A flying school trains pilots to fly close to trees and buildings by the picture in their goggles. It needs an open-frame FPV quadcopter in the 5-inch propeller class. Crashes are daily business. The school owns the machines, mends them at the field and pays for every part, so one hit should cost one small part. It wants a middle-priced machine that lasts, not the cheapest.

The pilot straps on a battery and an action camera. The school's batteries measure 75 × 35 × 35 mm, have XT60 plugs and use 20 mm straps. Its stock also fixes other sizes: flight cameras 19 mm wide with M2 side threads, and circuit boards with M3 holes on a 30.5 mm square. Its ground equipment works at 2.4 GHz for control, 5.8 GHz for video and 915 MHz for telemetry. There must be a place for an 18 mm square, 6 mm thick satellite module, to be added later.

| Need | Target or limit |
|---|---|
| Volume | 500 a year |
| Payload | 0.33 kg: battery 180 g, action camera 150 g |
| Thrust, fresh battery | 9.5 N a rotor |
| Supply | 14.8 V, 900 W |
| Mass without payload | at most 430 g |
| Outline, propellers turning | at most 300 mm long, 340 mm wide |
| Height without battery and its lead | at most 70 mm |
| Hover with payload, 1.5 Ah | at least 5 minutes |
| Flight camera | tilts from level to 45° up; no fixed part of the machine in a 120 × 90° picture |
| Knock at any motor, up or down | 150 N without lasting bend |
| Broken rotor support | changed in 20 minutes with hand tools, no soldering, no other frame part lost |
| Weather | dry, 0 to 40 °C |

The designer's answer:

## What the rotors and crashes ask

I reckon with 400 g without payload; wires and the boards' components may bring it to 430 g, for which the last table gives weight and hover time. With 0.33 kg on board the weight is 0.73 × 9.81 = 7.2 N, so each rotor hovers at 1.79 N. Full thrust is 4 × 9.5 = 38 N, or 5.3 times the weight. The payload then presses on its seat with 0.33 × 9.81 × 5.3 = 17.2 N.

The 150 N knock is sixteen times a rotor's thrust. It sizes the arms; flight does not.

## Where the propellers can turn

The propellers are 127 mm across, and their blades turn at the height of the top plate.

| Choice | Alternative | Why it loses |
|---|---|---|
| Wide X, motors 144 mm apart lengthwise and 173 mm across | Square, 144 mm | Blades reach 72 − 63.5 = 8.5 mm from the centreline and hit the nose, whose posts stand at 15.2 mm |
| | Square, 173 mm | 173 + 127 = 300 mm long, the whole allowance |
| Four separate arms | One-piece frame | One bent arm scraps the frame |
| Aluminium 7075 arms | Carbon laminate | Lighter, but it snaps when overloaded; aluminium bends |
| One four-channel speed controller in the body | A controller on each arm | Puts electronics where the hits land |

The wide X sweeps 271 × 300 mm. Blade tips pass the top plate's nose at 2.8 mm and each other at 17 mm.

## Arms that can be changed

Each arm is 5 mm thick and 10.5 mm wide. Three 3 mm wire splices at 3.6 mm pitch need 10.2 mm, so they lie on it side by side. Pockets from below leave a 1.2 mm floor and save about 3 g in each shank.

The weakest section lies 65 mm from the motor, where the section modulus is 28 mm³. A 150 N knock gives 150 × 65 / 28 = 350 MPa, against a yield of about 500 MPa.

The arm roots lie between a 3 mm deck and two 2 mm clamp plates, with two M3 screws each. The outer screws run into press nuts, the inner ones into the standoffs. To change an arm, the mechanic cuts its ties, unscrews motor and guard, draws the two screws and slides the arm out. The motor stays on its wires.

## The body between the plates

Standoffs of 25 mm and 18 mm carry the top plate. The 18 mm ones stand on the clamp plates, whose tops lie 7 mm above the deck. The two boards ride on silicone grommets on M3 × 25 screws, over 4 mm spacers. The screws end 3 mm below the top plate, and 24 mm is free between their nuts, so the 20 mm strap passes.

The top plate is phenolic laminate, about half as dense as aluminium. Between the inner standoffs it sees at most 17.2 × 71.4 / 4 = 307 N·mm. Over 8.4 mm of ribs, 2.5 mm thick, that is 35 MPa.

The flight camera hangs between two side plates on M2 screws with spring washers, whose friction holds the tilt. It can move from 63° down to 85° up.

## Rotor drive

The propellers sit directly on 2205 outrunners of 2,300 rpm/V. A reducer would add gears to break.

| One rotor | Needs | Has |
|---|---|---|
| Hover torque | 0.02 N·m | 0.00415 × 15 A = 0.06 N·m steady |
| Full thrust | 9.5 N, which takes 0.00415 × 28.2 A = 0.117 N·m | 0.00415 × 31 A = 0.129 N·m |
| Upward pull on shaft | 9.5 N | clip under the lower of two 3 × 8 × 3 mm ball bearings |

One diagonal turns clockwise and has left-hand studs, so drag tightens every propeller nut.

## Power, heat and radio

900 W at 14.8 V is 61 A. It comes through the XT60 and 12 AWG leads, with a 1,000 µF capacitor at the speed controller. The flight controller is a board of its own, so either can be replaced alone.

Phase wires run along the arms. Battery leads rise through the top plate's rear window.

The 2 W video transmitter lies on a thermal pad on the deck, which is its heat sink. The pad costs 2 × 0.0005 / (1.5 × 0.000144) = 4.6 K.

The 5.8 GHz and 915 MHz aerials sit in the tail mount, behind the metal deck. The receiver is taped and tied under the nose, with its two whips hung from the rear arms. The tail mount also has the satellite module's pocket.

## Making 500 a year

| Piece | Material | Process and what it asks |
|---|---|---|
| Deck, clamp plates, arms | aluminium 7075-T6 | routed and anodised; rounded inner corners, pockets from one side |
| Top plate, side plates | phenolic laminate | routed flat |
| Standoffs | aluminium 6061-T6 | turned, tapped at both ends |
| Battery pad | rubber | laser-cut, tread engraved |
| Tail mount, transmitter holder | PETG | printed; one each per machine does not pay for a mould |
| Arm guards | TPU | moulded, 2,000 a year; floor open under the lip |
| Propellers | PA6-GF30 | moulded, 1,000 of each hand; draft on hub and bore |
| Boards | FR4 | etched, placed, reflowed |

Motors, camera, radios, aerials, capacitor, grommets, plugs and screws are bought.

## Building and mending it

1. Clamp the arms between deck and clamp plates on a nest, with the outer screws.
2. Add standoffs and stack screws, then guards and motors.
3. Fit the speed controller, then the flight controller, soldering wires before the next piece covers them.
4. Fit video transmitter, tail mount, holder and receiver, and tie the wires.
5. Stand the camera cage in the deck's slots. Screw on the top plate and stick on its pad.
6. Fit the propellers last. Each comes off with one 8 mm nut.

## Check against the brief

| Target | Verdict |
|---|---|
| 500 a year | Not shown: the processes suit it, but the hours for 1,000 prints and 500 assemblies must be worked out |
| Payload 0.33 kg | Met: about 38 N of standing thrust against 7.2 N, or 7.5 N if the machine reaches 430 g; 35 MPa in the top plate, whose laminate breaks at about 100 MPa in bending |
| 9.5 N a rotor | To be tested on a full battery. I estimate 9.1 N standing at 27 A, so a 27 A motor would miss by 0.4 N. The full 9.5 N takes 27 × 9.5 / 9.1 = 28.2 A; as 9.1 N is an estimate, motor and speed controller bear a tenth more, 31 A a rotor. All four at once ask for more than 900 W, as the next row shows |
| 14.8 V, 900 W | To be tested: the speed controller loses an estimated 17 W at 60 A, and how long it bears that is not shown; 61 A is also just over the plug's 60 A rating, so the flight controller is set to hold the steady current to 60 A, or 60 × 14.8 = 888 W. At 9.5 N the four rotors turn at 23,000 × √(9.5 / 9.1) = 23,500 rpm and take 4 × 0.00415 × 28.2 × 23,500 × 2π / 60 = 1,150 W at the shafts alone: does the school allow that in bursts? |
| 430 g | To be weighed, and at risk: the 400 g leaves out the wires and the components on the two boards. I estimate 0.2 m of battery lead at 42 g/m, 1 m of phase wire at 6 g/m and 4 g of thin leads, together 18 g, and 10 g of components. That makes 428 g, which leaves 2 g for a fuse and for whatever the 31 A motors and speed controller weigh beyond my estimate. If the scales show more than 430 g, a bare-board receiver of about 3 g in place of the 15 g one saves 12 g |
| 300 × 340 mm | Met: 271 × 300 mm |
| 70 mm high | Met: 60 mm, from receiver tie to propeller stud |
| 5 minutes' hover | To be tested: 1.5 × 14.8 × 0.8 = 17.8 Wh at an estimated 171 W gives 6.2 minutes; a machine of 430 g would take 171 × (0.76 / 0.73)^1.5 = 182 W, which gives 5.9 minutes |
| Camera tilt | Met: 63° down to 85° up |
| Clear picture | Open: both receiver leads run close to the nose. With the camera level they hang 16 mm below the lens's middle at 8 mm ahead of its rim, where the picture reaches only 8 mm down. Halfway up to the lens, though, a lead that bowed about 3 mm forward would show in a lower corner, so each needs a clip on its side plate, which the model lacks |
| 150 N knock | Arm met at 350 MPa; the rest to be tested. The clamp's outer edge takes about 150 × 97 / 20 = 730 N. The deck's 24 mm middle section, if it took the knock alone with the rear arms held, would see 150 × 72 / (24 × 2² / 6) = 675 MPa at 2 mm thick, above yield. So the deck is 3 mm thick: 150 × 72 / (24 × 3² / 6) = 300 MPa in bending and 150 × 86.5 / (0.282 × 24 × 3²) = 213 MPa in twist of the two 12 mm strips beside the vent, together √(300² + 3 × 213²) = 475 MPa. That is only a twentieth under yield: the stress at the vent's edge must be worked out, the vent narrowed if need be, and the deck tested. The third millimetre costs about 16 g. The spacers under the speed controller are 4 mm high, as with 5 mm the stack screws would end inside their lock nuts |
| Arm change | No soldering: met; the 20 minutes, and whether the hit spares the deck, to be tested |
| 0 to 40 °C, dry | To be tested; the transmitter runs an estimated 25 K over the air |
| School's stock | Met: side plates 19 mm apart for the camera, M3 holes on a 30.5 mm square for the boards, a pocket of 18.4 × 18.4 × 6.4 mm for the satellite module. Centred on its strap, the battery clears the propeller tips by √(34.5² + 69²) − 63.5 = 13.6 mm |
| Middle price | Not costed; parts and labour must be priced before release |

Trade-offs, not all of them settled:

- The receiver covers the front inner arm screws, so it comes off before a front arm. It also touches the ground on landing, which stays open: it needs a skid or a higher place.
- Hover is near 23,000 × √(1.79 / 9.1) = 10,200 rpm, or 170 Hz. The arms ring at about 150 Hz. That is too close: the arm's thickness or pockets must change to part the two. Propeller balance and gyroscope filtering need a flight test.
- Propeller tips cross the edges of a 120° picture.
- Tilted near 23°, the lens rim stands about 0.5 mm ahead of the side plates. A head-on hit then lands on the lens, so their noses must grow by more than that.

Protection against a short is missed. Pulling the XT60 is the only isolation, and a short after a crash could set the battery alight, so the red battery lead needs a fuse close to the plug. It must pass the bursts of full thrust, or the machine falls out of the air, and still open on a short. To size it I need the current and length of the bursts that the school allows, and the short-circuit current of its batteries.

The model below doesn't have the fuse yet. I hold its release until it is in and the other changes named above are made.

design.py (build123d, millimetres) builds the pieces and their assembly, and ends with product, the parts list, where each made piece names the folder of its shop programs. Its other words: bodies: what moves as one, the first standing still; joins: how the copies of a body hold; joints: a tree, each at 0 in the pose drawn; holds_by: the pair that keeps a setting, or hand, or load; stops: copies that meet at the end of a range; cables: drawn only; order: each copy with the way it comes from, and how far; show: about six seconds of the product at work; in_place: wound, tied or threaded where it sits; carries: the load of its use; yearly: how many are made in a year; spec: the ratings, loads, sizes and flows of such a product; drives: what moves each axis; tools: tool points with their payload; balances: it walks, flies, swims or balances. Part 1 of 2:

FILE: design.py
"""Open-frame 5-inch FPV quadcopter, without its battery. X forward, Y left, Z up."""
import math

from build123d import *


# An arm bears 200 N at its motor, gives 0.2 mm under full thrust and rings at 150 Hz.
MOTOR_X, MOTOR_Y = 72, 86.5
CORNERS = {"rear right": (-1, -1), "front right": (1, -1), "front left": (1, 1), "rear left": (-1, 1)}
ARM_ANGLE, ARM_W, ARM_T = 60, 10.5, 5
DECK_T, PLATE_T, TOP_T, SIDE_T, PAD_T = 3, 2, 2.5, 2, 1.5
TALL_STANDOFF = 25
SHORT_STANDOFF = TALL_STANDOFF - ARM_T - PLATE_T
STANDOFF_D, STANDOFF_WAIST, STANDOFF_END, STANDOFF_TAPER, STANDOFF_THREAD, STANDOFF_CHAMFER = 6, 4.6, 4, 1.5, 7, 0.3
M3, M3_CORE, M3_CLEAR, M2, M2_CLEAR = 3, 2.5, 3.2, 2, 2.2
SINK_D = 6.1  # seat of a DIN 7991 M3 head
LEAD_IN_D = 3.8  # chamfer where a screw enters a plate
PRESS_NUT_HOLE = 4.2  # for the knurled shank of an M3 press nut
NOSE_POST, MID_POST, TAIL_POST = (69.5, 15.2), (35.7, 10.2), (-86.5, 11)
ARM_BOLT = (26, 19.8)
STACK, SMALL_STACK = 30.5, 20  # the two standard board patterns
BAY_X = -62  # middle of the rear bay's board pattern
WINDOW_R = 0.8
GRIP = 0.05
PRINT_PLAY = 0.4  # between a printed fitting and what it slides over or takes in
TIE_W, TIE_T, TIE_HEAD = 2, 0.9, (3.8, 3.8, 3)
RECEIVER, RECEIVER_X, TAPE = (47, 26, 15.5), 52.5, (22, 20, 2)
RECEIVER_SEAM, BIND_BUTTON = (9, 0.4), (5.5, 12, 2.4)  # height and width of the case's seam; place and size of the button's hole

DECK_Z = TIE_T + RECEIVER[2] + TAPE[2]
DECK_TOP = DECK_Z + DECK_T
ARM_TOP = DECK_TOP + ARM_T
CLAMP_TOP = ARM_TOP + PLATE_T
TOP_Z = DECK_TOP + TALL_STANDOFF
TOP_TOP = TOP_Z + TOP_T

# Outlines are (x, y, corner radius); a half outline runs along the left side, from tail to nose.
DECK_HALF = [(-92.5, 14, 3), (-87, 16.5, 3), (-82.5, 16, 2), (-77.5, 20, 3), (-69.5, 13, 5), (-55, 13, 5), (-47, 19.5, 3), (-39, 17, 3), (-26, 27, 5), (-17, 19, 8),
             (17, 19, 8), (26, 27, 5), (39, 16, 5), (60, 16, 3), (67, 21.5, 4), (77, 20, 9), (84, 11, 3), (81.5, 7, 2), (76, 6, 3), (74, 0, 5)]
DECK_WINDOWS = [[(-81, 2, 1.5), (-71.5, 2, 1.5), (-70.5, 7.5, 1.5), (-79, 7.5, 1.5)], [(-68.5, 2, 1.5), (-61.5, 2, 1.5), (-59.5, 7, 1.5), (-67.5, 7.5, 1.5)],
                [(-58.5, 2, 1.5), (-43.5, 2, 1.5), (-43.5, 6, 1.5), (-56.5, 7, 1.5)]]
DECK_VENT_D = 14  # under the speed controller
TOP_HALF = [(-73, 0, 3), (-75, 3.5, 2), (-82, 4, 4), (-94.5, 8, 1), (-89, 14, 6), (-77, 16.5, 2), (-69, 11, 2), (-44, 14.5, 3), (-40, 17, 2), (-32, 17, 2), (-28, 14, 2),
            (29, 14, 2), (32, 16.5, 2), (40, 16.5, 2), (43, 15, 2), (61, 15, 2), (68, 20.7, 3), (76, 17.5, 8), (79, 9, 1.5), (72.5, 6, 6), (69.3, 0, 6)]
PAD_HALF = [(-40.5, 0, 2), (-44, 7, 1.5), (-69, 4.9, 0.5), (-69, 10.9, 0.5), (-44, 14.5, 3), (-40, 17, 2), (-32, 17, 2), (-28, 14, 2), (31.5, 14, 0.5), (17.5, 0, 0.5)]
LEAD_WINDOW = [(-68, 4.9, 2), (-44, 7, 1.5), (-40.5, 0, 2)]
TRUSS = [[(1.7, 1), (1.7, 10.8), (11.2, 1)], [(6.2, 10.5), (24.2, 10.5), (15.2, 1.7)], [(19.7, 1), (28.5, 9.8), (37.3, 1)]]  # one quarter
NOSE_WINDOWS = [[(57.5, 7.3, 0.8), (61, 2.6, 1.5), (66, 2.4, 2), (68.8, 4, 0.8), (68, 7.3, 0.8), (61.5, 8.4, 3)]]
ARROW_WINDOW = [(41.5, 0, 2), (44.3, 7.5, 0.8), (46.2, 7.5, 0.8)]
GILL_X, GILL_PITCH, GILL_Y, GILL, GILL_ANGLE = 48.3, 6.3, 11.2, (3.8, 1.9), 60
TIE_HOLE, TIE_HOLE_D = (-75.5, 7.5), 2
PAD_HOLE_D = 6.5
KNURL_PITCH, KNURL_ANGLE, KNURL_L, KNURL_W, KNURL_DEPTH = 3, 45, 60, 0.3, 0.3  # the pad's diamond tread; the pitch counts along x
CLAMP_HALF = [(27, 9, 3), (21.2, 15, 3), (21.2, 23, 3), (26.5, 26.5, 4), (41, 13, 4), (41, 6, 4), (39, 0, 6)]
ARM_ROOT = [(29.5, 23.5, 6), (21.5, 24, 3), (21.5, 15, 3), (27.5, 9, 3), (27.5, 0.1, 1), (39, 0.1, 1), (41, 12, 3), (38.5, 17, 3)]  # in the frame's axes
ARM_FLARE = (-66, -73)  # where the shank's two edges run into the root
ARM_TIP = [(-17, ARM_W / 2, 6), (-10, 10.5, 5), (2, 12.3, 20), (17, 8, 25), (27.3, 0, 1)]  # about the motor's axis
ARM_WINDOW = [(10.5, 4, 1.3), (20.5, 1.4, 1.3)]
ARM_POCKET = [(-67, 2.25, 2), (-20, 3.5, 20), (-13, 3.5, 3), (-5, 2, 1.8)]
TIP_POCKET, FLANK_POCKET, ARM_FLOOR = [(9.8, 8.4, 1.8), (17, 5.8, 20), (24.5, 0, 1.8)], [(-2.4, 5, 1.8), (2.4, 5, 1.8), (2.4, 10, 1.8), (-2.4, 10, 1.8)], 1.2
MOTOR_HOLES, MOTOR_CLIP_HOLE = (16, 19), 7  # 2205 motor base: M3 at 16 x 19

# ---- Camera cage: heights from the top of the deck
CAMERA_W, CAMERA_THREAD = 19, 4.5  # micro camera standard
PIVOT = (75, 12)  # sets the lens just inside the side plates' noses, with 160 degrees of clear view
TILT_STOPS = (-63.4, 85)  # from level: the lens meets the deck, and the top plate
SIDE_OUTLINE = [(56, 0, 0), (52, 4, 1), (52, TALL_STANDOFF, 1), (80, TALL_STANDOFF, 9), (88, 20, 9), (90, 14.5, 1), (81, 10.5, 2), (80, 5, 4), (82.5, 0, 0)]  # the heel is cut back over the receiver's tie
TAB_X, TAB_L, TAB_PLAY = (61, 76), 6, 0.15  # the play takes up the sheet's tolerance in thickness
SIDE_SLOT, SIDE_SLOT_AT = (10.5, 3.6), (59.5, 13.5)
CAMERA_DEPTH, LENS_D, LENS_REACH, CAMERA_TILT = 10, 12, 14, 15
CAMERA_PLUG, CAMERA_PLUG_AT, CAMERA_PLUG_OUT, CAMERA_PINS = (4, 4.8, 2.6), (0, 3.5), 1, 1.25  # three-pin 1.25 mm plug
CAMERA_WIRE_D, CAMERA_SLACK = 0.8, (55, 3)  # its lead lies in an S, with slack for the whole tilt: x and radius of the bends
WASHER = (2.2, 5, 0.5)  # DIN 137 M2, as drawn down

GUARD_WALL, GUARD_FLOOR, GUARD_H, GUARD_PLAY, GUARD_START = 2.4, 2, 4.9, 0.1, -16.5
GUARD_LEAN = 0.12  # draft over the wall's height
GUARD_HEAD_HOLE = 6.2  # two of a motor's screws pass the guard and seat on the arm itself
LIP_START, LIP_W, LIP_T, LIP_GAP = 17.5, 1.3, 1.2, 0.2
LIP_WINDOW_LEAN = 0.4  # the floor is open under the lip, where the mould's lower half rises to form it
GUARD_PAD = [(-4, 12.5, 0), (-1, 15, 1), (6, 14.6, 1), (8.5, 12, 0)]  # a raised band on each flank

SLEEVE_D, MOUNT_H, MOUNT_W, MOUNT_WALL = 9.4, TALL_STANDOFF, 22.5, 2.4
CRUSH, SLEEVE_LEAD_IN = 0.05, (0.3, 0.7)  # each flat of a bore is so tight on the standoff; width and height of its lead-in
MOUNT_ROOM = MOUNT_W - 2 * MOUNT_WALL - 2
SLEEVE_WINDOW = (4, 14)
POCKET_X, POCKET_ANGLE, POCKET = -41, 41, (22.5, 9.2)  # takes an 18 mm satellite module
POCKET_ROOM, POCKET_WINDOW, POCKET_RIM, POCKET_R = 18.4, 16, 1.4, 1
POCKET_DETENT = (0.8, 5, 0.6)  # the module slides in from the low end, over a bead on the rim: radius, length, height
MOUNT_WINDOW = [(-8.5, 8.5, 0.6), (-8.5, 19, 0.6), (-20.5, 8.5, 0.6)]
SMA_HOLE, SMA_ALONG = 6.5, 30  # SMA bulkhead socket
TUBE_D, TUBE_BORE, TUBE_L, TUBE_Y, TUBE_SPLAY = 5.2, 2.8, 7.5, 8.5, 30
TUBE_FLARE = (7.4, 3.5)  # across and high, at the tube's root
T_AT, T_BARREL, T_WIRE, T_CAP, T_SPAN = (-20.5, 4.2), (5.4, 33), 1.5, (3, 15), 145
HOLDER_H, HOLDER_RING_H, HOLDER_RING_D, HOLDER_X, HOLDER_W, HOLDER_WALL = SHORT_STANDOFF, 3, 9.4, (40, 50), 23.5, 2
RADIO, RADIO_X, RADIO_FLOOR, RADIO_TAPE = (4, 19.5, 12), 44.5, 1.2, 1  # the 915 MHz telemetry transmitter, to which the T antenna is a half wave
VTX, VTX_TAPE = (15, 12, 3), 0.5  # the video transmitter lies between the rear standoffs; the deck is its heat sink, and holds it 25 K over the air
DIPOLE, DIPOLE_AT, DIPOLE_FOOT = (1, 4, 18), (-10, -5), (4.4, 3)  # its 5.8 GHz antenna stands in a slotted bar inside the tail mount, behind the deck's end
LEAD_SLEEVE, LEAD_SLEEVE_SQUEEZE, LEAD_BAR = (6, 5.2, 2.4), 0.7, 1.5  # strain relief of the camera's lead

# ---- Motor 2205
BELL_D, BELL_Z, RIM_H, RING_H, RING_BORE = 28, 4, 0.8, 7, 26
CAP_Z = BELL_Z + RIM_H + RING_H
CAP_TOP, CAP_TOP_D, SEAT_Z, SEAT_D = 18.2, 25, 19.2, 11
CAP_WINDOWS, CAP_POST, CAP_WINDOW_Z = 6, 2, (13.2, 16.8)
STUD_D, STUD_TOP, NUT_H = 5, 33.8, 6.8  # M5 propeller shaft, left-hand on the clockwise motors; its full thread passes the nut's locking ring
BASE_D, BASE_H, TUBE_OD, TUBE_TOP = 25.6, 3.2, 9.6, 13
STATOR_D, STATOR_H, STATOR_Z, TEETH, TOOTH_W, YOKE_D, SHOE_T = 22, 5, 6, 12, 1.6, 12, 0.8
COIL_W, COIL_END = 3, 1.3
MAGNETS, MAGNET_T, MAGNET_H, MAGNET_ARC = 14, 1.7, 6, 21
SHAFT_D, BEARING_D, BEARING_W, RACE_D = 3, 8, 3, 4.4
SHIM_T, CLIP_T, CLIP_D, GROOVE_D = 0.3, 0.6, 5.8, 2.3
LEAD_END, LEAD_W, LEAD_H = -22, 6.4, 2.6

# ---- Propeller 5 x 4.5 inch: radius, leading edge, trailing edge, blade angle, thickness
BLADE = [(3, 2.8, -2.8, 32, 2.6), (8, 3.6, -3.6, 32, 2.4), (15, 4.8, -5, 31, 1.9), (25, 6.1, -6.8, 27, 1.6), (37, 6.8, -7.6, 23, 1.5),
         (49, 6.5, -6.9, 19.5, 1.4), (57, 5.8, -5.9, 17.5, 1.3), (63.5, 5, -4.8, 16, 1.2)]
PROP_D, TIP_R, EDGE_T, EDGE_BEVEL, EDGE_LAND, CAMBER = 127, 2.2, 0.8, 0.02, 0.2, 0.04  # the bevel is a share of the chord
HUB_D, HUB_H, HUB_BORE, HUB_DRAFT, BORE_DRAFT = 11, 7, 5.1, 1, 0.6
PROP_ANGLES = (-38, 25.5, 32, 41)
SPINS = (-1, 1, -1, 1)  # 1: anticlockwise from above

# ---- Board stack
BOARD_T, GROMMET_HOLE = 1.6, 4
ESC, ESC_R, ESC_TAB, ESC_TAB_Y = (40, 42), 3, (6, 7), 4.5
FC, FC_R = 38, 3.5
ESC_PAD_X, ESC_PAD_Y = (10, 6, 2), 19.4
CAP_HOLE, CAP_HOLE_D = (-24.7, 2.5), 1
LEAD_HOLE_X, LEAD_HOLE_D = -20.9, 3.2
FC_PAD_X = (17.4, 14.2, -17.4)
STACK_SOCKET_X, STACK_SOCKET_Z, STACK_PLUG = (19, 18.5), 1.45, (1.6, 9, 2)  # the mouths of the two JST SH sockets, each under its board, and what shows of a plug
USB_X, USB_Y = 4.8, -14.9
FC_PADS = {name: [(FC_PAD_X[row], y) for y in ys] for name, row, ys in (
    ("receiver", 0, (-9.4, -7.6, -5.8)), ("radio", 0, (-2.7, -0.9, 0.9, 2.7)), ("telemetry", 0, (9.4, 7.6, 5.8)), ("camera", 1, (-1.8, 0, 1.8)), ("video", 2, (4, 5.8, 7.6, 9.4)))}
SPACER_H, GROMMET_D, GROMMET_ENDS = 4, 6.4, (1.8, 3.2)
ESC_Z = DECK_TOP + SPACER_H + GROMMET_ENDS[0]
ESC_TOP = ESC_Z + BOARD_T
FC_Z = ESC_TOP + 2 * GROMMET_ENDS[1]
FC_TOP = FC_Z + BOARD_T
CAPACITOR, CAPACITOR_AT = (10, 20), (-44, 6.5)
CAPACITOR_TAPE, CAPACITOR_LIFT = (16, 10, 2), 1.3  # its foam bed

# ---- Wiring. Places on an arm count from its motor: where the splices begin, and their rise; the ties, and the side of their heads
PHASE_D, SPLICE_D, SPLICE_L, SPLICE_PITCH, COAX_D, LEAD_D, SIGNAL_D = 1.6, 3, 21, 3.6, 1.2, 4.4, 1.1
SPLICES = {"rear right": (-60, 12), "front right": (-50, 7), "front left": (-59, 12), "rear left": (-51, 7)}
ARM_TIES = [("rear right", -57, 1), ("rear right", -33, 1), ("front left", -56, 1), ("rear left", -47, -1), ("rear left", -28, 1)]
SPLICE_TIE = ("front right", -58)
XT60, XT60_COVER, XT60_PITCH = (16, 15.5, 8.1), 11, 7.2
XT60_AT, XT60_RISE = (-108, 0, 75), 36
XT60_GRIP, XT60_RIBS = (9, 7, 0.3), (3, 2, 0.8)  # a sunk panel in each face; count, pitch and width of its ribs
WHIP_BALUN, WHIP_TIP = (5, 28), (3, 27)
WHIPS = [((-53.5, -94, 15), -69.5), ((-89.5, 81.5, 15), 124)]  # root and heading
PLUG, PLUG_Y, PLUG_Z = (9, 2.6, 8), 11, 8
ROOF_Z = TOP_Z - LEAD_SLEEVE[2] / 2  # wires that run under the top plate

UP = (Align.CENTER, Align.CENTER, Align.MIN)
DOWN = (Align.CENTER, Align.CENTER, Align.MAX)
ABOVE, BELOW = (0, 0, 1), (0, 0, -1)


def sind(a):
    return math.sin(math.radians(a))


def cosd(a):
    return math.cos(math.radians(a))


def pair(x, y):
    return [(x, y), (x, -y)]


def four(x, y):
    return [(sx * x, sy * y) for sx, sy in CORNERS.values()]


def whole(half):
    """A half outline and its mirror image."""
    return half + [(x, -y, r) for x, y, r in reversed(half) if y]


def outline(corners):
    """A face through (x, y, radius) corners, each rounded to its own radius."""
    points, ends, edges = [Vector(x, y) for x, y, _ in corners], [], []
    for k, (p, (_, _, r)) in enumerate(zip(points, corners)):
        a, b = (points[k - 1] - p).normalized(), (points[(k + 1) % len(points)] - p).normalized()
        half = math.acos(a.dot(b)) / 2
        ends.append((p + a * (r / math.tan(half)), p + (a + b).normalized() * (r / math.sin(half) - r), p + b * (r / math.tan(half))))
    for k, (start, middle, end) in enumerate(ends):
        edges.append(Edge.make_line(ends[k - 1][2], start))
        if corners[k][2]:
            edges.append(Edge.make_three_point_arc(start, middle, end))
    face = Face(Wire(edges))
    return face if face.normal_at().Z > 0 else -face


def both_sides(windows):
    return [outline([(x, side * y, r) for x, y, r in window]) for window in windows for side in (1, -1)]


def truss_windows(aft, forward):
    rows = [[(way * x, y, WINDOW_R) for x, y in window] for way, count in ((-1, aft), (1, forward)) for window in TRUSS[:count]]
    return both_sides(rows)


def to_arm(x, y):
    """A place of the frame's front left quarter, in the axes of the arm there."""
    dx, dy = x - MOTOR_X, y - MOTOR_Y
    return dx * cosd(ARM_ANGLE) + dy * sind(ARM_ANGLE), dy * cosd(ARM_ANGLE) - dx * sind(ARM_ANGLE)


def on_arm(corner, along, across, z):
    """A point on an arm; across counts toward the middle of the frame's side."""
    sx, sy = CORNERS[corner]
    return [sx * (MOTOR_X + along * cosd(ARM_ANGLE) - across * sind(ARM_ANGLE)), sy * (MOTOR_Y + along * sind(ARM_ANGLE) + across * cosd(ARM_ANGLE)), z]


def arm_place(corner, z):
    sx, sy = CORNERS[corner]
    return Location((sx * MOTOR_X, sy * MOTOR_Y, z), (0, 0, math.degrees(math.atan2(sy * sind(ARM_ANGLE), sx * cosd(ARM_ANGLE)))))


TALL_POSTS = pair(*NOSE_POST) + pair(*TAIL_POST)
SHORT_POSTS = four(*MID_POST)
STACK_POSTS = four(STACK / 2, STACK / 2)
DECK_BOLTS = TALL_POSTS + SHORT_POSTS + STACK_POSTS + four(*ARM_BOLT)
ARM_HOLES = [to_arm(*ARM_BOLT), to_arm(*MID_POST)]
MOTOR_SCREWS = [(MOTOR_HOLES[k % 2] / 2 * cosd(45 + 90 * k), MOTOR_HOLES[k % 2] / 2 * sind(45 + 90 * k)) for k in range(4)]
SIDE_Y = (CAMERA_W + SIDE_T) / 2


# ---- Frame
def make_deck():
    """Lies underside up, as do the arms and the clamp plates."""
    with BuildPart() as deck:
        with BuildSketch():
            add(outline(whole(DECK_HALF)))
            add(both_sides(DECK_WINDOWS), mode=Mode.SUBTRACT)
            Circle(DECK_VENT_D / 2, mode=Mode.SUBTRACT)
            with Locations([p for x in TAB_X for p in pair(x, SIDE_Y)]):
                SlotCenterToCenter(TAB_L, SIDE_T + 2 * TAB_PLAY, mode=Mode.SUBTRACT)
        extrude(amount=DECK_T)
        with Locations([(x, y, DECK_T) for x, y in DECK_BOLTS]):
            CounterSinkHole(M3_CLEAR / 2, LEAD_IN_D / 2, counter_sink_angle=90)
        with Locations([(BAY_X + x, y) for x, y in STACK_POSTS]):
            Hole(M3_CLEAR / 2)
        with Locations(four(SMALL_STACK / 2, SMALL_STACK / 2) + [(BAY_X + x, y) for x, y in four(SMALL_STACK / 2, SMALL_STACK / 2)]):
            Hole(M2_CLEAR / 2)
    return deck.part


def make_top_plate():
    with BuildPart() as plate:
        with BuildSketch():
            add(outline(whole(TOP_HALF)))
            add([*truss_windows(3, 3), *both_sides(NOSE_WINDOWS), outline(whole(LEAD_WINDOW)), outline(whole(ARROW_WINDOW))], mode=Mode.SUBTRACT)
            for side in (1, -1):
                with Locations([(GILL_X + k * GILL_PITCH, side * GILL_Y) for k in range(3)]):
                    SlotOverall(*GILL, rotation=side * GILL_ANGLE, mode=Mode.SUBTRACT)
        extrude(amount=TOP_T)
        with Locations([(x, y, TOP_T) for x, y in TALL_POSTS + SHORT_POSTS]):
            CounterSinkHole(M3_CLEAR / 2, SINK_D / 2, counter_sink_angle=90)
        with Locations(pair(*TIE_HOLE)):
            Hole(TIE_HOLE_D / 2)
    return plate.part


def pad_outline():
    with BuildSketch() as pad:
        add(outline(whole(PAD_HALF)))
        add(truss_windows(3, 2), mode=Mode.SUBTRACT)
        with Locations(pair(-MID_POST[0], MID_POST[1])):
            Circle(PAD_HOLE_D / 2, mode=Mode.SUBTRACT)
    return pad.sketch


def knurl_lines():
    """Where the tread's grooves cross the middle line."""
    xs, reach = [x for x, _, _ in PAD_HALF], max(y for _, y, _ in PAD_HALF)
    return [k * KNURL_PITCH for k in range(int((min(xs) - reach) / KNURL_PITCH), int((max(xs) + reach) / KNURL_PITCH))]


def make_battery_pad():
    flat = pad_outline()
    with BuildPart() as pad:
        extrude(flat, PAD_T - KNURL_DEPTH)
        with BuildSketch(Plane.XY.offset(PAD_T - KNURL_DEPTH)):
            add(flat)
            for angle in (KNURL_ANGLE, -KNURL_ANGLE):
                with Locations([(x, 0) for x in knurl_lines()]):
                    Rectangle(KNURL_L, KNURL_W, rotation=angle, mode=Mode.SUBTRACT)
        extrude(amount=KNURL_DEPTH)
    return pad.part


def make_clamp_plate():
    with BuildPart() as plate:
        with BuildSketch():
            add(outline(whole(CLAMP_HALF)))
        extrude(amount=PLATE_T)
        with Locations([(x, y, PLATE_T) for x, y in pair(*MID_POST)]):
            CounterSinkHole(M3_CLEAR / 2, LEAD_IN_D / 2, counter_sink_angle=90)
        with Locations(pair(*ARM_BOLT)):
            Hole(PRESS_NUT_HOLE / 2)
    return plate.part


def arm_outline():
    root = [(*to_arm(x, y), r) for x, y, r in ARM_ROOT[1:-1]]
    return outline([(ARM_FLARE[0], ARM_W / 2, 15), *root, (ARM_FLARE[1], -ARM_W / 2, 10), *reversed(whole(ARM_TIP))])


def motor_openings():
    with BuildSketch() as openings:
        Circle(MOTOR_CLIP_HOLE / 2)
        with PolarLocations(sum(MOTOR_HOLES) / 4, 4, 45):
            SlotCenterToCenter((MOTOR_HOLES[1] - MOTOR_HOLES[0]) / 2, M3_CLEAR)
        add(outline(whole(ARM_WINDOW)))
    return openings.sketch


def make_arm():
    openings = motor_openings()
    with BuildPart() as arm:
        with BuildSketch():
            add(arm_outline())
            add(openings, mode=Mode.SUBTRACT)
        extrude(amount=ARM_T)
        with BuildSketch(Plane.XY.offset(ARM_FLOOR)):
            add([outline(whole(ARM_POCKET)), outline(whole(TIP_POCKET)), *both_sides([FLANK_POCKET])])
        extrude(amount=ARM_T, mode=Mode.SUBTRACT)
        with Locations([(x, y, ARM_T) for x, y in ARM_HOLES]):
            CounterSinkHole(M3_CLEAR / 2, LEAD_IN_D / 2, counter_sink_angle=90)
    return arm.part


def make_mirrored_arm():
    return mirror(make_arm(), Plane.XZ)


def make_side_plate():
    """Lies flat: x as in the frame, y up from the deck."""
    tabs = []
    for x in reversed(TAB_X):
        a, b = x + TAB_L / 2, x - TAB_L / 2
        tabs += [(a, 0, WINDOW_R), (a, -DECK_T + 0.2, 0.4), (b, -DECK_T + 0.2, 0.4), (b, 0, WINDOW_R)]
    with BuildPart() as plate:
        with BuildSketch():
            add(outline(SIDE_OUTLINE + tabs))
            with Locations(SIDE_SLOT_AT):
                RectangleRounded(*SIDE_SLOT, 1, mode=Mode.SUBTRACT)
        extrude(amount=SIDE_T)
        with Locations(PIVOT):
            Hole(M2_CLEAR / 2)
    return plate.part


def standoff_profile(length):
    """Radius and height along the outside."""
    r, waist, c = STANDOFF_D / 2, STANDOFF_WAIST / 2, STANDOFF_CHAMFER
    lower = [(r - c, 0), (r, c), (r, STANDOFF_END), (waist, STANDOFF_END + STANDOFF_TAPER)]
    return lower + [(x, length - z) for x, z in reversed(lower)]


def standoff(length):
    with BuildPart() as post:
        with BuildSketch(Plane.XZ):
            Polygon((M3_CORE / 2, 0), *standoff_profile(length), (M3_CORE / 2, length), align=None)
        revolve(axis=Axis.Z)
        with Locations(Plane.XY.offset(length), Plane.YX):
            CounterSinkHole(M3 / 2, M3 / 2 + 0.2, STANDOFF_THREAD, counter_sink_angle=90)
    return post.part


def make_tall_standoff():
    return standoff(TALL_STANDOFF)


def make_short_standoff():
    return standoff(SHORT_STANDOFF)


# ---- Fittings
def guard_band(grow, start, z):
    """The arm's tip grown all round, from start outward, at height z."""
    with BuildSketch() as grown:
        add(outline([(GUARD_START - 10, ARM_W / 2, 0), *whole(ARM_TIP), (GUARD_START - 10, -ARM_W / 2, 0)]))
        offset(amount=grow)
        with Locations((start, 0)):
            Rectangle(60, 60, align=(Align.MIN, Align.CENTER), mode=Mode.INTERSECT)
    return Pos(0, 0, z) * grown.sketch.face()


def guard_room():
    """What the arm fills; z = 0 is its underside."""
    return loft([guard_band(GUARD_PLAY, GUARD_START - 2, 0), guard_band(GUARD_PLAY + GUARD_LEAN, GUARD_START - 2, GUARD_H + LIP_GAP)], ruled=True)


def guard_blank():
    out = GUARD_PLAY + GUARD_WALL
    pads = [Pos(0, 0, z) * outline(whole([(x, y - lean, r) for x, y, r in GUARD_PAD])) for z, lean in ((-GUARD_FLOOR, 2 * GUARD_LEAN), (GUARD_H, 0))]
    return loft([guard_band(out - GUARD_LEAN, GUARD_START + GUARD_LEAN, -GUARD_FLOOR), guard_band(out, GUARD_START, GUARD_H)], ruled=True) + loft(pads, ruled=True)


def lip_window():
    """All that lies under the lip, down through the floor."""
    wall, low, high = GUARD_PLAY + 1.5 * GUARD_LEAN, -GUARD_FLOOR, GUARD_H + LIP_GAP
    outer = loft([guard_band(wall + GUARD_LEAN, LIP_START - LIP_WINDOW_LEAN, low), guard_band(wall, LIP_START, high)], ruled=True)
    return outer - loft([guard_band(-LIP_W - LIP_WINDOW_LEAN, LIP_START - 1, low), guard_band(-LIP_W, LIP_START - 1, high)], ruled=True)


def make_arm_guard():
    blank, room, window, openings = guard_blank(), guard_room(), lip_window(), motor_openings()
    lip = guard_band(GUARD_PLAY + GUARD_WALL, LIP_START, GUARD_H) - guard_band(-LIP_W, 0, GUARD_H)
    with BuildPart() as guard:
        add(blank)
        extrude(lip, LIP_GAP + LIP_T, dir=(0, 0, 1))
        add(room, mode=Mode.SUBTRACT)
        add(window, mode=Mode.SUBTRACT)
        extrude(openings, GUARD_FLOOR, dir=(0, 0, -1), mode=Mode.SUBTRACT)
        with Locations(MOTOR_SCREWS[1::2]):
            Cylinder(GUARD_HEAD_HOLE / 2, GUARD_FLOOR, align=DOWN, mode=Mode.SUBTRACT)
    return guard.part


def sleeve_bore(height):
    """A hexagon with a flared mouth; its flats grip the standoff, and its corners give them room to yield."""
    flat = STANDOFF_D / 2 - CRUSH
    with BuildPart() as bore:
        for z, reach in ((0, flat + SLEEVE_LEAD_IN[0]), (SLEEVE_LEAD_IN[1], flat), (height, flat)):
            with BuildSketch(Plane.XY.offset(z)):
                RegularPolygon(reach, 6, major_radius=False)
        loft(ruled=True)
    return bore.part


def make_tail_mount():
    """The origin lies on the deck, midway between the rear standoffs."""
    length, depth = POCKET
    slope = Plane((POCKET_X, 0, depth * cosd(POCKET_ANGLE)), (cosd(POCKET_ANGLE), 0, sind(POCKET_ANGLE)), (-sind(POCKET_ANGLE), 0, cosd(POCKET_ANGLE)))

    def side(along, below):
        p = slope.from_local_coords((along, 0, -below))
        return p.X, p.Z

    heel, shoulder = side(0, depth), side(length, depth)
    crest = (shoulder[0] + (MOUNT_H - shoulder[1]) / math.tan(math.radians(POCKET_ANGLE)), MOUNT_H)
    under, bore = side(length - 9, depth + MOUNT_WALL), sleeve_bore(MOUNT_H)
    with BuildPart() as mount:
        with BuildSketch(Plane.XZ):
            Polygon((-2, 0), (-2, MOUNT_H), crest, shoulder, side(length, 0), side(0, 0), heel, align=None)
            add(outline(MOUNT_WINDOW), mode=Mode.SUBTRACT)
        extrude(amount=MOUNT_W / 2, both=True)
        fillet([e for e in mount.edges() if abs(slope.to_local_coords(e.center()).Z) < 0.01], POCKET_R)
        with BuildSketch(Plane.XZ):
            Polygon((0, 0), (0, MOUNT_H - MOUNT_WALL), (crest[0] + 1, MOUNT_H - MOUNT_WALL), under, (under[0], 0), align=None)
        extrude(amount=MOUNT_ROOM / 2, both=True, mode=Mode.SUBTRACT)
        with Locations(pair(0, TAIL_POST[1])):
            Cylinder(SLEEVE_D / 2, MOUNT_H, align=UP)
            add(bore, mode=Mode.SUBTRACT)
        for way in (1, -1):
            with BuildSketch(Plane.XZ.offset(way * TAIL_POST[1])):
                with Locations((0, MOUNT_H / 2)):
                    RectangleRounded(*SLEEVE_WINDOW, 1.2)
            extrude(amount=way * SLEEVE_D, mode=Mode.SUBTRACT)
        with Locations(slope):
            with Locations(((length + POCKET_ROOM) / 2, 0, -POCKET_RIM)):
                Box(2 * length, POCKET_ROOM, depth - 2 * POCKET_RIM, align=(Align.MAX, Align.CENTER, Align.MAX), mode=Mode.SUBTRACT)
            with Locations(((length - POCKET_ROOM) / 2 - POCKET_DETENT[0] / 2, 0, POCKET_DETENT[0] - POCKET_DETENT[2] - POCKET_RIM)):
                Cylinder(*POCKET_DETENT[:2], rotation=(90, 0, 0))
            with Locations((SMA_ALONG, 0, -depth)):
                Cylinder(SMA_HOLE / 2, 4 * MOUNT_WALL, mode=Mode.SUBTRACT)
        with BuildSketch(slope):
            with Locations((length / 2, 0)):
                RectangleRounded(POCKET_WINDOW, POCKET_WINDOW, 1.2)
        extrude(amount=-2 * depth, mode=Mode.SUBTRACT)
        for way in (1, -1):
            with Locations(slope.location * Location((SMA_ALONG, way * TUBE_Y, -depth - 0.8), (-way * TUBE_SPLAY, 0, 0))):
                Cylinder(TUBE_D / 2, TUBE_L, align=UP)
                Cone(TUBE_FLARE[0] / 2, TUBE_D / 2, TUBE_FLARE[1], align=UP)
                with Locations((0, 0, 1.5)):
                    Cylinder(TUBE_BORE / 2, TUBE_L, align=UP, mode=Mode.SUBTRACT)
        with Locations((T_AT[0], 0, 0)):  # a bar under the antenna, and room for the tie round both
            Box(T_BARREL[0] + 2 * (TIE_T + PRINT_PLAY), MOUNT_ROOM, 2 * T_AT[1], align=UP, mode=Mode.SUBTRACT)
            Box(T_BARREL[0], MOUNT_W, T_AT[1] - T_BARREL[0] / 2, align=UP)
        with Locations((DIPOLE_AT[0], 0, 0)):
            Box(DIPOLE_FOOT[0], MOUNT_W, DIPOLE_FOOT[1], align=UP)
        with Locations((*DIPOLE_AT, 0)):
            Box(DIPOLE[0] + PRINT_PLAY / 2, DIPOLE[1] + PRINT_PLAY, DIPOLE_FOOT[1], align=UP, mode=Mode.SUBTRACT)
        with Locations(Plane.XZ):
            with Locations((T_AT[0], T_AT[1] + PRINT_PLAY / 2)):
                Cylinder((T_BARREL[0] + PRINT_PLAY) / 2, 2 * MOUNT_W, mode=Mode.SUBTRACT)
                with Locations((T_BARREL[0] / 2, 0)):  # lets the lead through beside the barrel
                    Box(2 * COAX_D + PRINT_PLAY, COAX_D + PRINT_PLAY, MOUNT_W, align=DOWN, mode=Mode.SUBTRACT)
    return mount.part


def make_transmitter_holder():
    """Stands on the front clamp plate; x and y as in the frame."""
    (back, front), bore = HOLDER_X, sleeve_bore(HOLDER_RING_H)
    with BuildPart() as holder:
        with BuildSketch(Plane.XZ):
            add(outline([(back, 0, 0), (front, 0, 5), (front, HOLDER_H, 1), (back, HOLDER_H, 1)]))
        extrude(amount=HOLDER_W / 2, both=True)
        with Locations(pair(*MID_POST)):
            Cylinder(HOLDER_RING_D / 2, HOLDER_RING_H, align=UP)
            with Locations((HOLDER_RING_D / 2 - 0.5, 0)):
                Box(3, 3, HOLDER_RING_H, align=UP)
            add(bore, mode=Mode.SUBTRACT)
        with Locations((RADIO_X, 0, RADIO_FLOOR)):
            Box(RADIO[0] + PRINT_PLAY, RADIO[1] + PRINT_PLAY, HOLDER_H, align=UP, mode=Mode.SUBTRACT)
            with Locations((0, 0, HOLDER_WALL)):
                Box(3 * (front - back), RADIO[1] - 4, HOLDER_H, align=UP, mode=Mode.SUBTRACT)  # air to both faces of the transmitter
        with Locations((back, 0, SHORT_STANDOFF - LEAD_SLEEVE[2])):  # a bar with two jaws that grip the sleeve on the camera's lead
            Box(HOLDER_WALL, RADIO[1], LEAD_BAR, align=(Align.MIN, Align.CENTER, Align.MAX))
            Box(HOLDER_WALL, LEAD_SLEEVE[1] + 2, LEAD_SLEEVE[2] - PRINT_PLAY, align=(Align.MIN, Align.CENTER, Align.MIN))
            Box(2 * HOLDER_WALL, LEAD_SLEEVE[1] - LEAD_SLEEVE_SQUEEZE, LEAD_SLEEVE[2], align=UP, mode=Mode.SUBTRACT)
    return holder.part


# ---- Propellers
def camber_line(row, share, spin):
    """y and z of a blade's mean line, share of the chord behind the leading edge."""
    _, lead, trail, angle, _ = row
    y = lead + share * (trail - lead)
    return spin * y, HUB_H / 2 + y * math.tan(math.radians(angle)) + 4 * CAMBER * (lead - trail) * (share * (1 - share) - 0.125)


def blade_section(row, spin):
    upper, lower = [], []
    for share in (0, 0.12, 0.3, 0.55, 0.8, 1):
        y, z = camber_line(row, share, spin)
        half = (EDGE_T + (row[4] - EDGE_T) * 6.75 * share * (1 - share) ** 2) / 2
        upper.append(Vector(row[0], y, z + half))
        lower.append(Vector(row[0], y, z - half))
    nose, tail = (Vector(row[0], *camber_line(row, share, spin)) for share in (-EDGE_BEVEL, 1 + EDGE_BEVEL))
    land = Vector(0, 0, EDGE_LAND / 2)
    back, front = (upper[-1], tail + land, tail - land, lower[-1]), (lower[0], nose - land, nose + land, upper[0])
    return Face(Wire([Edge.make_spline(upper), *map(Edge.make_line, back, back[1:]), Edge.make_spline(lower[::-1]), *map(Edge.make_line, front, front[1:])]))


def hub_bore():
    """Radius at the seat and at the top: the core pin draws downward."""
    return HUB_BORE / 2 + HUB_H * math.tan(math.radians(BORE_DRAFT)), HUB_BORE / 2


def propeller(spin):
    hub, lean = HUB_D / 2, HUB_H / 2 * math.tan(math.radians(HUB_DRAFT))
    _, lead, trail, _, _ = BLADE[-1]
    tip = PROP_D / 2 - 0.2
    with BuildPart() as blade:
        loft([blade_section(row, spin) for row in BLADE])
        with BuildSketch(Plane.XY.offset(-HUB_H)):
            add(outline([(0, 20 * spin, 0), (tip - 16, 20 * spin, 0), (tip, (lead - 1.2) * spin, TIP_R), (tip, (trail + 1.6) * spin, TIP_R), (tip - 16, -20 * spin, 0), (0, -20 * spin, 0)]))
        extrude(amount=3 * HUB_H, mode=Mode.INTERSECT)
    with BuildPart() as prop:
        with BuildSketch(Plane.YZ):
            Polygon((0, 0), (hub - lean, 0), (hub, HUB_H / 2), (hub - lean, HUB_H), (0, HUB_H), align=None)
        revolve(axis=Axis.Z)
        with PolarLocations(0, 2):
            add(blade.part)
        Cone(*hub_bore(), HUB_H, align=UP, mode=Mode.SUBTRACT)
    return prop.part


def make_propeller_cw():
    return propeller(-1)


def make_propeller_ccw():
    return propeller(1)


# ---- Boards
def make_speed_controller():
    with BuildPart() as board:
        with BuildSketch():
            add(esc_outline())
        extrude(amount=BOARD_T)
        with Locations(STACK_POSTS):
            Hole(GROMMET_HOLE / 2)
        with Locations(pair(*CAP_HOLE)):
            Hole(CAP_HOLE_D / 2)
        with Locations(pair(LEAD_HOLE_X, ESC_TAB_Y)):
            Hole(LEAD_HOLE_D / 2)
    return board.part


def esc_outline():
    x, y, end = ESC[0] / 2, ESC[1] / 2, -ESC[0] / 2 - ESC_TAB[0]
    inner, outer = ESC_TAB_Y - ESC_TAB[1] / 2, ESC_TAB_Y + ESC_TAB[1] / 2
    return outline(whole([(-x - 1, inner, 0.8), (end, inner, 0.8), (end, outer, 0.8), (-x, outer, 1), (-x, y, ESC_R), (x, y, ESC_R)]))


def make_flight_controller():
    with BuildPart() as board:
        with BuildSketch():
            RectangleRounded(FC, FC, FC_R)
        extrude(amount=BOARD_T)
        with Locations(STACK_POSTS):
            Hole(GROMMET_HOLE / 2)
    return board.part


# ---- The bought motor
def turned(*profile):
    with BuildPart() as piece:
        with BuildSketch(Plane.XZ):
            Polygon(*profile, align=None)
        revolve(axis=Axis.Z)
    return piece.part


def ring(bore, outside, z, height):
    return turned((bore / 2, z), (outside / 2, z), (outside / 2, z + height), (bore / 2, z + height))


def make_motor_base():
    with BuildPart() as base:
        with BuildSketch():
            Circle(BASE_D / 2)
            with Locations([(9 * cosd(a), 9 * sind(a)) for a in (-90, 0, 90)]):
                Circle(2.6, mode=Mode.SUBTRACT)
        extrude(amount=BASE_H)
        Cylinder(TUBE_OD / 2, TUBE_TOP, align=UP)
        with BuildSketch(Plane.YZ.offset(LEAD_END)):  # the shrunk sleeve over the three leads
            with Locations((0, LEAD_H / 2)):
                RectangleRounded(LEAD_W, LEAD_H, 1.1)
        extrude(amount=-LEAD_END - BASE_D / 2 + 1)
        Cylinder(BEARING_D / 2 - 0.6, TUBE_TOP, align=UP, mode=Mode.SUBTRACT)
        with Locations((0, 0, 0), (0, 0, TUBE_TOP - BEARING_W)):
            Cylinder(BEARING_D / 2, BEARING_W, align=UP, mode=Mode.SUBTRACT)
        with Locations(MOTOR_SCREWS):
            Cylinder(M3 / 2, BASE_H, align=UP, mode=Mode.SUBTRACT)
    return base.part


def make_motor_stator():
    with BuildPart() as stator:
        with BuildSketch(Plane.XY.offset(STATOR_Z)):
            Circle(STATOR_D / 2)
            Circle(STATOR_D / 2 - SHOE_T, mode=Mode.SUBTRACT)
            with PolarLocations(STATOR_D / 2, TEETH, 180 / TEETH):
                Rectangle(3, 1.4, mode=Mode.SUBTRACT)
            with PolarLocations((STATOR_D + YOKE_D) / 4 - 0.4, TEETH):
                Rectangle((STATOR_D - YOKE_D) / 2, TOOTH_W)
            Circle(YOKE_D / 2)
            Circle(TUBE_OD / 2, mode=Mode.SUBTRACT)
        extrude(amount=STATOR_H)
    return stator.part


def make_motor_winding():
    with BuildPart() as coil:
        with BuildSketch(Plane.YZ.offset(YOKE_D / 2 + 0.1)):
            with Locations((0, STATOR_Z + STATOR_H / 2)):
                RectangleRounded(COIL_W, STATOR_H + 2 * COIL_END, 1.2)
                Rectangle(TOOTH_W, STATOR_H, mode=Mode.SUBTRACT)
        extrude(amount=(STATOR_D - YOKE_D) / 2 - SHOE_T - 0.3)
    links = ring(YOKE_D - 1, YOKE_D + 1.4, STATOR_Z - COIL_END + 0.2, 0.8)
    with BuildPart() as winding:
        add(links)
        with PolarLocations(0, TEETH):
            add(coil.part)
    return winding.part


def make_motor_cap():
    r, low, high = BELL_D / 2, *CAP_WINDOW_Z
    shell = turned((SHAFT_D / 2, CAP_TOP), (SHAFT_D / 2, TUBE_TOP), (RACE_D / 2, TUBE_TOP), (RACE_D / 2, TUBE_TOP + 0.6), (4, TUBE_TOP + 1.4), (4, high), (CAP_TOP_D / 2 - 1.6, high),
                   (r - 1.5, low), (r - 1.5, CAP_Z), (r, CAP_Z), (r, low), (CAP_TOP_D / 2 + 0.3, high + 0.6), (CAP_TOP_D / 2 - 0.4, CAP_TOP), (SEAT_D / 2 + 1, CAP_TOP + 0.5), (SEAT_D / 2, SEAT_Z),
                   (STUD_D / 2, SEAT_Z), (STUD_D / 2, STUD_TOP - 0.5), (STUD_D / 2 - 0.5, STUD_TOP), (0, STUD_TOP), (0, CAP_TOP))
    with BuildPart() as cap:
        add(shell)
        with BuildSketch(Plane.XY.offset(low + 0.2)):
            Circle(r + 1)
            Circle(r - 5, mode=Mode.SUBTRACT)
            with PolarLocations(r - 2, CAP_WINDOWS):
                Rectangle(10, CAP_POST, mode=Mode.SUBTRACT)
        extrude(amount=high - low - 0.4, mode=Mode.SUBTRACT)
    return cap.part


def make_motor_ring():
    return ring(RING_BORE, BELL_D, BELL_Z + RIM_H, RING_H)


def make_motor_rim():
    return ring(RING_BORE - 2, BELL_D, BELL_Z, RIM_H)


def make_motor_magnet():
    with BuildPart() as magnet:
        with BuildSketch(Plane.XZ):
            with Locations((RING_BORE / 2 - MAGNET_T / 2, STATOR_Z + STATOR_H / 2)):
                Rectangle(MAGNET_T, MAGNET_H)
        revolve(axis=Axis.Z, revolution_arc=MAGNET_ARC)
    return magnet.part


def make_motor_shaft():
    r, groove = SHAFT_D / 2, -SHIM_T - CLIP_T
    return turned((0, groove - 0.8), (r - 0.2, groove - 0.8), (r, groove - 0.6), (r, groove), (GROOVE_D / 2, groove), (GROOVE_D / 2, -SHIM_T), (r, -SHIM_T), (r, CAP_TOP), (0, CAP_TOP))


def make_bearing_outer():
    """Outer ring with its shields and balls."""
    a, b = RACE_D / 2 + 0.05, BEARING_D / 2
    return turned((a, 0.2), (b - 0.6, 0.2), (b - 0.6, 0), (b, 0), (b, BEARING_W), (b - 0.6, BEARING_W), (b - 0.6, BEARING_W - 0.2), (a, BEARING_W - 0.2))


def make_bearing_inner():
    return ring(SHAFT_D, RACE_D, 0, BEARING_W)


def make_motor_shim():
    return ring(SHAFT_D, RACE_D + 0.6, -SHIM_T, SHIM_T)


def make_motor_clip():
    with BuildPart() as clip:
        with BuildSketch(Plane.XY.offset(-SHIM_T - CLIP_T)):
            Circle(CLIP_D / 2)
            Circle(GROOVE_D / 2, mode=Mode.SUBTRACT)
            Rectangle(CLIP_D, GROOVE_D - 0.4, align=(Align.MIN, Align.CENTER), mode=Mode.SUBTRACT)
        extrude(amount=CLIP_T)
    return clip.part


# ---- Other bought parts
def screw(head, d, length, key, top):
    """A socket screw; head is its profile from the shank to the axis."""
    blank = turned((0, -length), (d / 2 - 0.3, -length), (d / 2, 0.3 - length), *head, (0, top))
    with BuildPart() as piece:
        add(blank)
        with BuildSketch(Plane.XY.offset(top)):
            RegularPolygon(key / 2, 6, major_radius=False)
        extrude(amount=-0.6 * key, mode=Mode.SUBTRACT)
    return piece.part


def make_button_screw(length):
    return screw([(1.5, 0), (2.85, 0), (2.85, 0.25), (2.6, 0.7), (2, 1.25), (1.2, 1.65)], M3, length, 2, 1.65)


def make_top_screw():
    return screw([(1.5, -1.55), (3, -0.05), (3, 0.1)], M3, 8, 2, 0.1)


def make_camera_screw():
    return screw([(1, 0), (1.9, 0), (1.9, 1.8), (1.7, 2)], M2, 6, 1.5, 2)


def make_camera_washer():
    return ring(*WASHER[:2], 0, WASHER[2])


def make_hex(flats, height):
    with BuildPart() as nut:
        with BuildSketch():
            RegularPolygon(flats / 2, 6, major_radius=False)
            Circle(M3 / 2, mode=Mode.SUBTRACT)
        extrude(amount=height)
    return nut.part


def make_lock_nut():
    body, collar = make_hex(5.5, 2.4), turned((1.5, 2.4), (2.6, 2.4), (2.6, 3.6), (2.2, 4), (1.5, 4))
    with BuildPart() as nut:
        add([body, collar])
    return nut.part


def make_press_nut():
    shank = PRESS_NUT_HOLE / 2 + 0.025
    return turned((1.5, -1.5), (shank - 0.2, -1.5), (shank, -1.3), (shank, 0), (2.8, 0), (2.8, 1.3), (2.6, 1.5), (1.5, 1.5))


def make_prop_nut():
    body = turned((2.5, 0), (5.7, 0), (5.7, 0.7), (3.9, 1.7), (3.9, NUT_H - 1), (3.3, NUT_H), (2.5, NUT_H))
    with BuildPart() as nut:
        add(body)
        with BuildSketch(Plane.XY.offset(0.7)):
            RegularPolygon(4, 6, major_radius=False)
            Circle(STUD_D / 2, mode=Mode.SUBTRACT)
        extrude(amount=4)
    return nut.part


def make_grommet():
    (low, high), r, neck = GROMMET_ENDS, GROMMET_D / 2, GROMMET_HOLE / 2
    top = low + BOARD_T + high
    return turned((1.55, 0), (r - 0.4, 0), (r, 0.4), (r, low), (neck, low), (neck, low + BOARD_T), (r, low + BOARD_T), (r, top - 0.4), (r - 0.4, top), (1.55, top))


def make_camera():
    """The origin lies on the tilt axis; it looks along x."""
    with BuildPart() as camera:
        with BuildSketch(Plane.YZ):
            RectangleRounded(CAMERA_W, CAMERA_W, 2)
        extrude(amount=CAMERA_DEPTH / 2, both=True)
        with Locations(Plane.YZ):
            Cylinder(LENS_D / 2 - 1, LENS_REACH, align=UP)
            with Locations((0, 0, LENS_REACH)):
                Cylinder(LENS_D / 2, 4.5, align=DOWN)
                Cone(LENS_D / 2 - 2.5, LENS_D / 2 - 1.2, 0.8, align=DOWN, mode=Mode.SUBTRACT)
        with Locations(Plane.XZ.offset(CAMERA_W / 2), Plane.ZX.offset(CAMERA_W / 2)):
            Hole(M2 / 2, CAMERA_THREAD)
        with Locations((-CAMERA_DEPTH / 2, *CAMERA_PLUG_AT)):
            Box(2 * (CAMERA_PLUG[0] - CAMERA_PLUG_OUT), CAMERA_PLUG[1] - GRIP, CAMERA_PLUG[2], mode=Mode.SUBTRACT)
    return camera.part


def make_camera_plug():
    with BuildPart() as plug:
        Box(*CAMERA_PLUG, align=(Align.MIN, Align.CENTER, Align.CENTER))
        chamfer(plug.edges().filter_by(Axis.X).group_by(Axis.Z)[-1], 0.5)
    return plug.part


def make_module(sizes):
    with BuildPart() as module:
        Box(*sizes, align=UP)
    return module.part

def make_receiver():
    (seam_z, seam), (button_x, button_z, button) = RECEIVER_SEAM, BIND_BUTTON
    with BuildPart() as case:
        Box(*RECEIVER, align=UP)
        fillet(case.edges(), 1)
        with BuildSketch(Plane.XY.offset(seam_z)):
            Rectangle(*RECEIVER[:2])
            RectangleRounded(RECEIVER[0] - 2 * seam, RECEIVER[1] - 2 * seam, 1 - seam, mode=Mode.SUBTRACT)
        extrude(amount=seam, mode=Mode.SUBTRACT)
        with Locations((button_x, RECEIVER[1] / 2, button_z)):
            Cylinder(button / 2, 2, rotation=(90, 0, 0), mode=Mode.SUBTRACT)
        with Locations((RECEIVER[0] / 2, 0, PLUG_Z - TIE_T)):
            with Locations([(0, PLUG_Y * k / 3, 0) for k in range(-3, 4)]):
                Box(6, PLUG[1], PLUG[2] - GRIP, mode=Mode.SUBTRACT)  # sockets for 2.54 mm servo plugs
    return case.part


def make_servo_plug():
    with BuildPart() as plug:
        with Locations((-3, 0, 0)):
            Box(PLUG[0] + 3, PLUG[1], PLUG[2], align=(Align.MIN, Align.CENTER, Align.CENTER))
        chamfer(plug.edges().filter_by(Axis.X).group_by(Axis.Y)[-1], 0.5)
    return plug.part


def make_tape(sizes):
    with BuildPart() as tape:
        Box(*sizes, align=UP)
    return tape.part


def make_capacitor_tape():
    """The can is pressed into the foam."""
    with BuildPart() as tape:
        Box(*CAPACITOR_TAPE, align=UP)
        with Locations((0, 0, CAPACITOR_LIFT + CAPACITOR[0] / 2)):
            Cylinder(CAPACITOR[0] / 2, CAPACITOR[1], rotation=(0, 90, 0), mode=Mode.SUBTRACT)
    return tape.part


def make_lead_sleeve():
    """Silicone tube, drawn flat over three wires."""
    with BuildPart() as sleeve:
        with BuildSketch(Plane.YZ):
            SlotOverall(*LEAD_SLEEVE[1:])
            SlotOverall(2 * CAMERA_PINS + CAMERA_WIRE_D, CAMERA_WIRE_D, mode=Mode.SUBTRACT)
        extrude(amount=LEAD_SLEEVE[0] / 2, both=True)
    return sleeve.part


def make_stack_plug():
    with BuildPart() as plug:
        Box(*STACK_PLUG, align=(Align.MIN, Align.CENTER, Align.CENTER))
        chamfer(plug.edges().filter_by(Axis.X).group_by(Axis.Z)[-1], 0.4)
    return plug.part


def make_t_antenna():
    (barrel, long), (cap, cap_l), end = T_BARREL, T_CAP, T_SPAN / 2
    half = [(barrel / 2, long / 2 - 1.2), (T_WIRE / 2, long / 2), (T_WIRE / 2, end - cap_l), (cap / 2, end - cap_l + 0.6), (cap / 2, end - 0.8), (cap / 4, end), (0, end)]
    return turned(*[(r, -z) for r, z in reversed(half)], *half)


def make_whip():
    (d, long), (tip, tip_l) = WHIP_BALUN, WHIP_TIP
    return turned((0, 0), (1.1, 0), (1.3, 2), (d / 2, 3.5), (d / 2, long - 1), (tip / 2, long + 1), (tip / 2, long + tip_l), (0, long + tip_l))


def xt60_section(grow):
    w, h = XT60[1] / 2 + grow, XT60[2] / 2 + grow
    return outline([(-w, -h, 0.4), (w - 2.4, -h, 0.4), (w, 2.4 - h, 0.4), (w, h - 2.4, 0.4), (w - 2.4, h, 0.4), (-w, h, 0.4)])


def make_xt60():
    """Points along z; the leads enter at z = 0."""
    with BuildPart() as plug:
        extrude(Pos(0, 0, XT60_COVER) * xt60_section(0), XT60[0])
        extrude(Pos(0, 0, XT60_COVER) * xt60_section(0.4), 1.2)
        extrude(Pos(0, 0, XT60_COVER + XT60[0] / 2) * xt60_section(-0.9), XT60[0], mode=Mode.SUBTRACT)
        with Locations([(way * XT60_PITCH / 2, 0, 0) for way in (1, -1)]):
            Cylinder(1.75, XT60_COVER + XT60[0] - 1, align=UP)
        for way in (1, -1):
            with BuildSketch(Plane.XZ.offset(way * XT60[2] / 2)):
                with Locations((-1, XT60_COVER + XT60_GRIP[1] / 2 + 2)):
                    Rectangle(*XT60_GRIP[:2])
                    with GridLocations(0, XT60_RIBS[1], 1, XT60_RIBS[0]):
                        Rectangle(XT60_GRIP[0], XT60_RIBS[2], mode=Mode.SUBTRACT)
            extrude(amount=-way * XT60_GRIP[2], mode=Mode.SUBTRACT)
    return plug.part


def make_xt60_cover():
    with BuildPart() as cover:
        loft([xt60_section(-0.6), Pos(0, 0, XT60_COVER) * xt60_section(0.1)])
        with Locations([(way * XT60_PITCH / 2, 0, 0) for way in (1, -1)]):
            Cylinder(1.75, XT60_COVER, align=UP, mode=Mode.SUBTRACT)
    return cover.part


def make_capacitor():
    """Lies in the rear bay, in the frame's axes, with its leads bent to the battery tabs."""
    (d, long), (x, y) = CAPACITOR, CAPACITOR_AT
    z, over = DECK_TOP + CAPACITOR_LIFT + d / 2, ESC_TOP + 0.9
    with BuildPart() as can:
        with Locations(Plane.YZ.offset(x)):
            with Locations((y, z)):
                Cylinder(d / 2, long, align=DOWN)
        fillet(can.edges().filter_by(GeomType.CIRCLE), 0.8)
        for way in (1, -1):
            hole, root = way * CAP_HOLE[1], y + way * CAP_HOLE[1]
            with BuildLine() as lead:
                FilletPolyline((x - 1, root, z), (x + 1.3, root, z), (x + 2.2, root - 2, over), (x + 5, hole / 2 + 2, over), (x + 10, hole / 2 + 2, over), (CAP_HOLE[0], hole, over), (CAP_HOLE[0], hole, ESC_Z), radius=0.6)
            with BuildSketch(Plane(lead.line @ 0, z_dir=lead.line % 0)):
                Circle(0.4)
            sweep(path=lead.line)
    return can.part


def make_splice():
    r = SPLICE_D / 2
    return turned((0, 0), (r - 0.3, 0), (r, 1), (r, SPLICE_L - 1), (r - 0.3, SPLICE_L), (0, SPLICE_L))


def tie(bundle, head):
    """A cable tie drawn shut round a bundle, which is given by its corners in y and z."""
    with BuildPart() as strap:
        with BuildSketch(Plane.YZ):
            Polygon(*bundle, align=None)
            offset(amount=TIE_T)
        extrude(amount=TIE_W / 2, both=True)
        with Locations(head):
            Box(TIE_HEAD[0], TIE_HEAD[2], TIE_HEAD[1])
        with BuildSketch(Plane.YZ):
            Polygon(*bundle, align=None)
        extrude(amount=TIE_HEAD[0], both=True, mode=Mode.SUBTRACT)
    return strap.part


def make_arm_tie():
    w, high, low = ARM_W / 2, PHASE_D + 0.7, -ARM_T - COAX_D - 0.3
    return tie([(w, 0), (w - 0.9, high), (0.9 - w, high), (-w, 0), (-w, -ARM_T), (-1, low), (1, low), (w, -ARM_T)], (0, w + TIE_HEAD[2] / 2, -1.5))


def make_splice_tie():
    w, high = ARM_W / 2, SPLICE_D + 1.1
    return tie([(w, 0), (w - 0.3, high), (0.3 - w, high), (-w, 0), (-w, -ARM_T), (w, -ARM_T)], (0, w + TIE_HEAD[2] / 2, -0.5))


def make_antenna_tie():
    """Draws the T antenna's barrel onto the bar of the tail mount"""
    r = T_BARREL[0] / 2
    with BuildSketch(Plane.XZ) as bundle:
        Circle(r)
        Rectangle(2 * r, T_AT[1], align=(Align.CENTER, Align.MAX))
    with BuildPart() as strap:
        extrude(offset(bundle.sketch, TIE_T, mode=Mode.PRIVATE), TIE_W / 2, both=True)
        with Locations((r, 0, -r / 2)):
            Box(TIE_HEAD[2], *TIE_HEAD[:2], align=(Align.MIN, Align.CENTER, Align.CENTER))
        extrude(bundle.sketch, TIE_W, both=True, mode=Mode.SUBTRACT)
    return strap.part


def make_receiver_tie():
    """z = 0 is the underside of the receiver."""
    w, deck, under, top = RECEIVER[1] / 2, 16, DECK_Z - TIE_T, DECK_TOP - TIE_T
    return tie([(w, 0), (deck, under), (deck, top), (-deck, top), (-deck, under), (-w, 0)], (0, deck + TIE_HEAD[2] / 2, under))


# ---- Places
FLIP = Rot(180, 0, 0)
MOTORS = [arm_place(corner, ARM_TOP) for corner in CORNERS]
ROTORS = [Location((sx * MOTOR_X, sy * MOTOR_Y, ARM_TOP), (0, 0, angle)) for (sx, sy), angle in zip(CORNERS.values(), PROP_ANGLES)]
BEARING_ZS = (0, TUBE_TOP - BEARING_W)
CAMERA = Location((PIVOT[0], 0, DECK_TOP + PIVOT[1]), (0, -CAMERA_TILT, 0))
CAMERA_SOCKET = CAMERA * Pos(-CAMERA_DEPTH / 2 - CAMERA_PLUG_OUT, *CAMERA_PLUG_AT)
XT60_PLACE = Plane(XT60_AT, (0, 1, 0), (-cosd(XT60_RISE), 0, sind(XT60_RISE))).location
T_PLACE = (TAIL_POST[0] + T_AT[0], 0, DECK_TOP + T_AT[1])
RECEIVER_NOSE = RECEIVER_X + RECEIVER[0] / 2
DIPOLE_PLACE = (TAIL_POST[0] + DIPOLE_AT[0], DIPOLE_AT[1], DECK_TOP)
STACK_PLUG_Z = (ESC_Z - STACK_SOCKET_Z, FC_Z - STACK_SOCKET_Z)


def splice_point(corner, lane, along):
    start, rise = SPLICES[corner]
    return on_arm(corner, start - along * cosd(rise), lane * SPLICE_PITCH, ARM_TOP + SPLICE_D / 2 + along * sind(rise))


def splice_way(corner):
    return (Vector(splice_point(corner, 0, 1)) - Vector(splice_point(corner, 0, 0))).normalized()
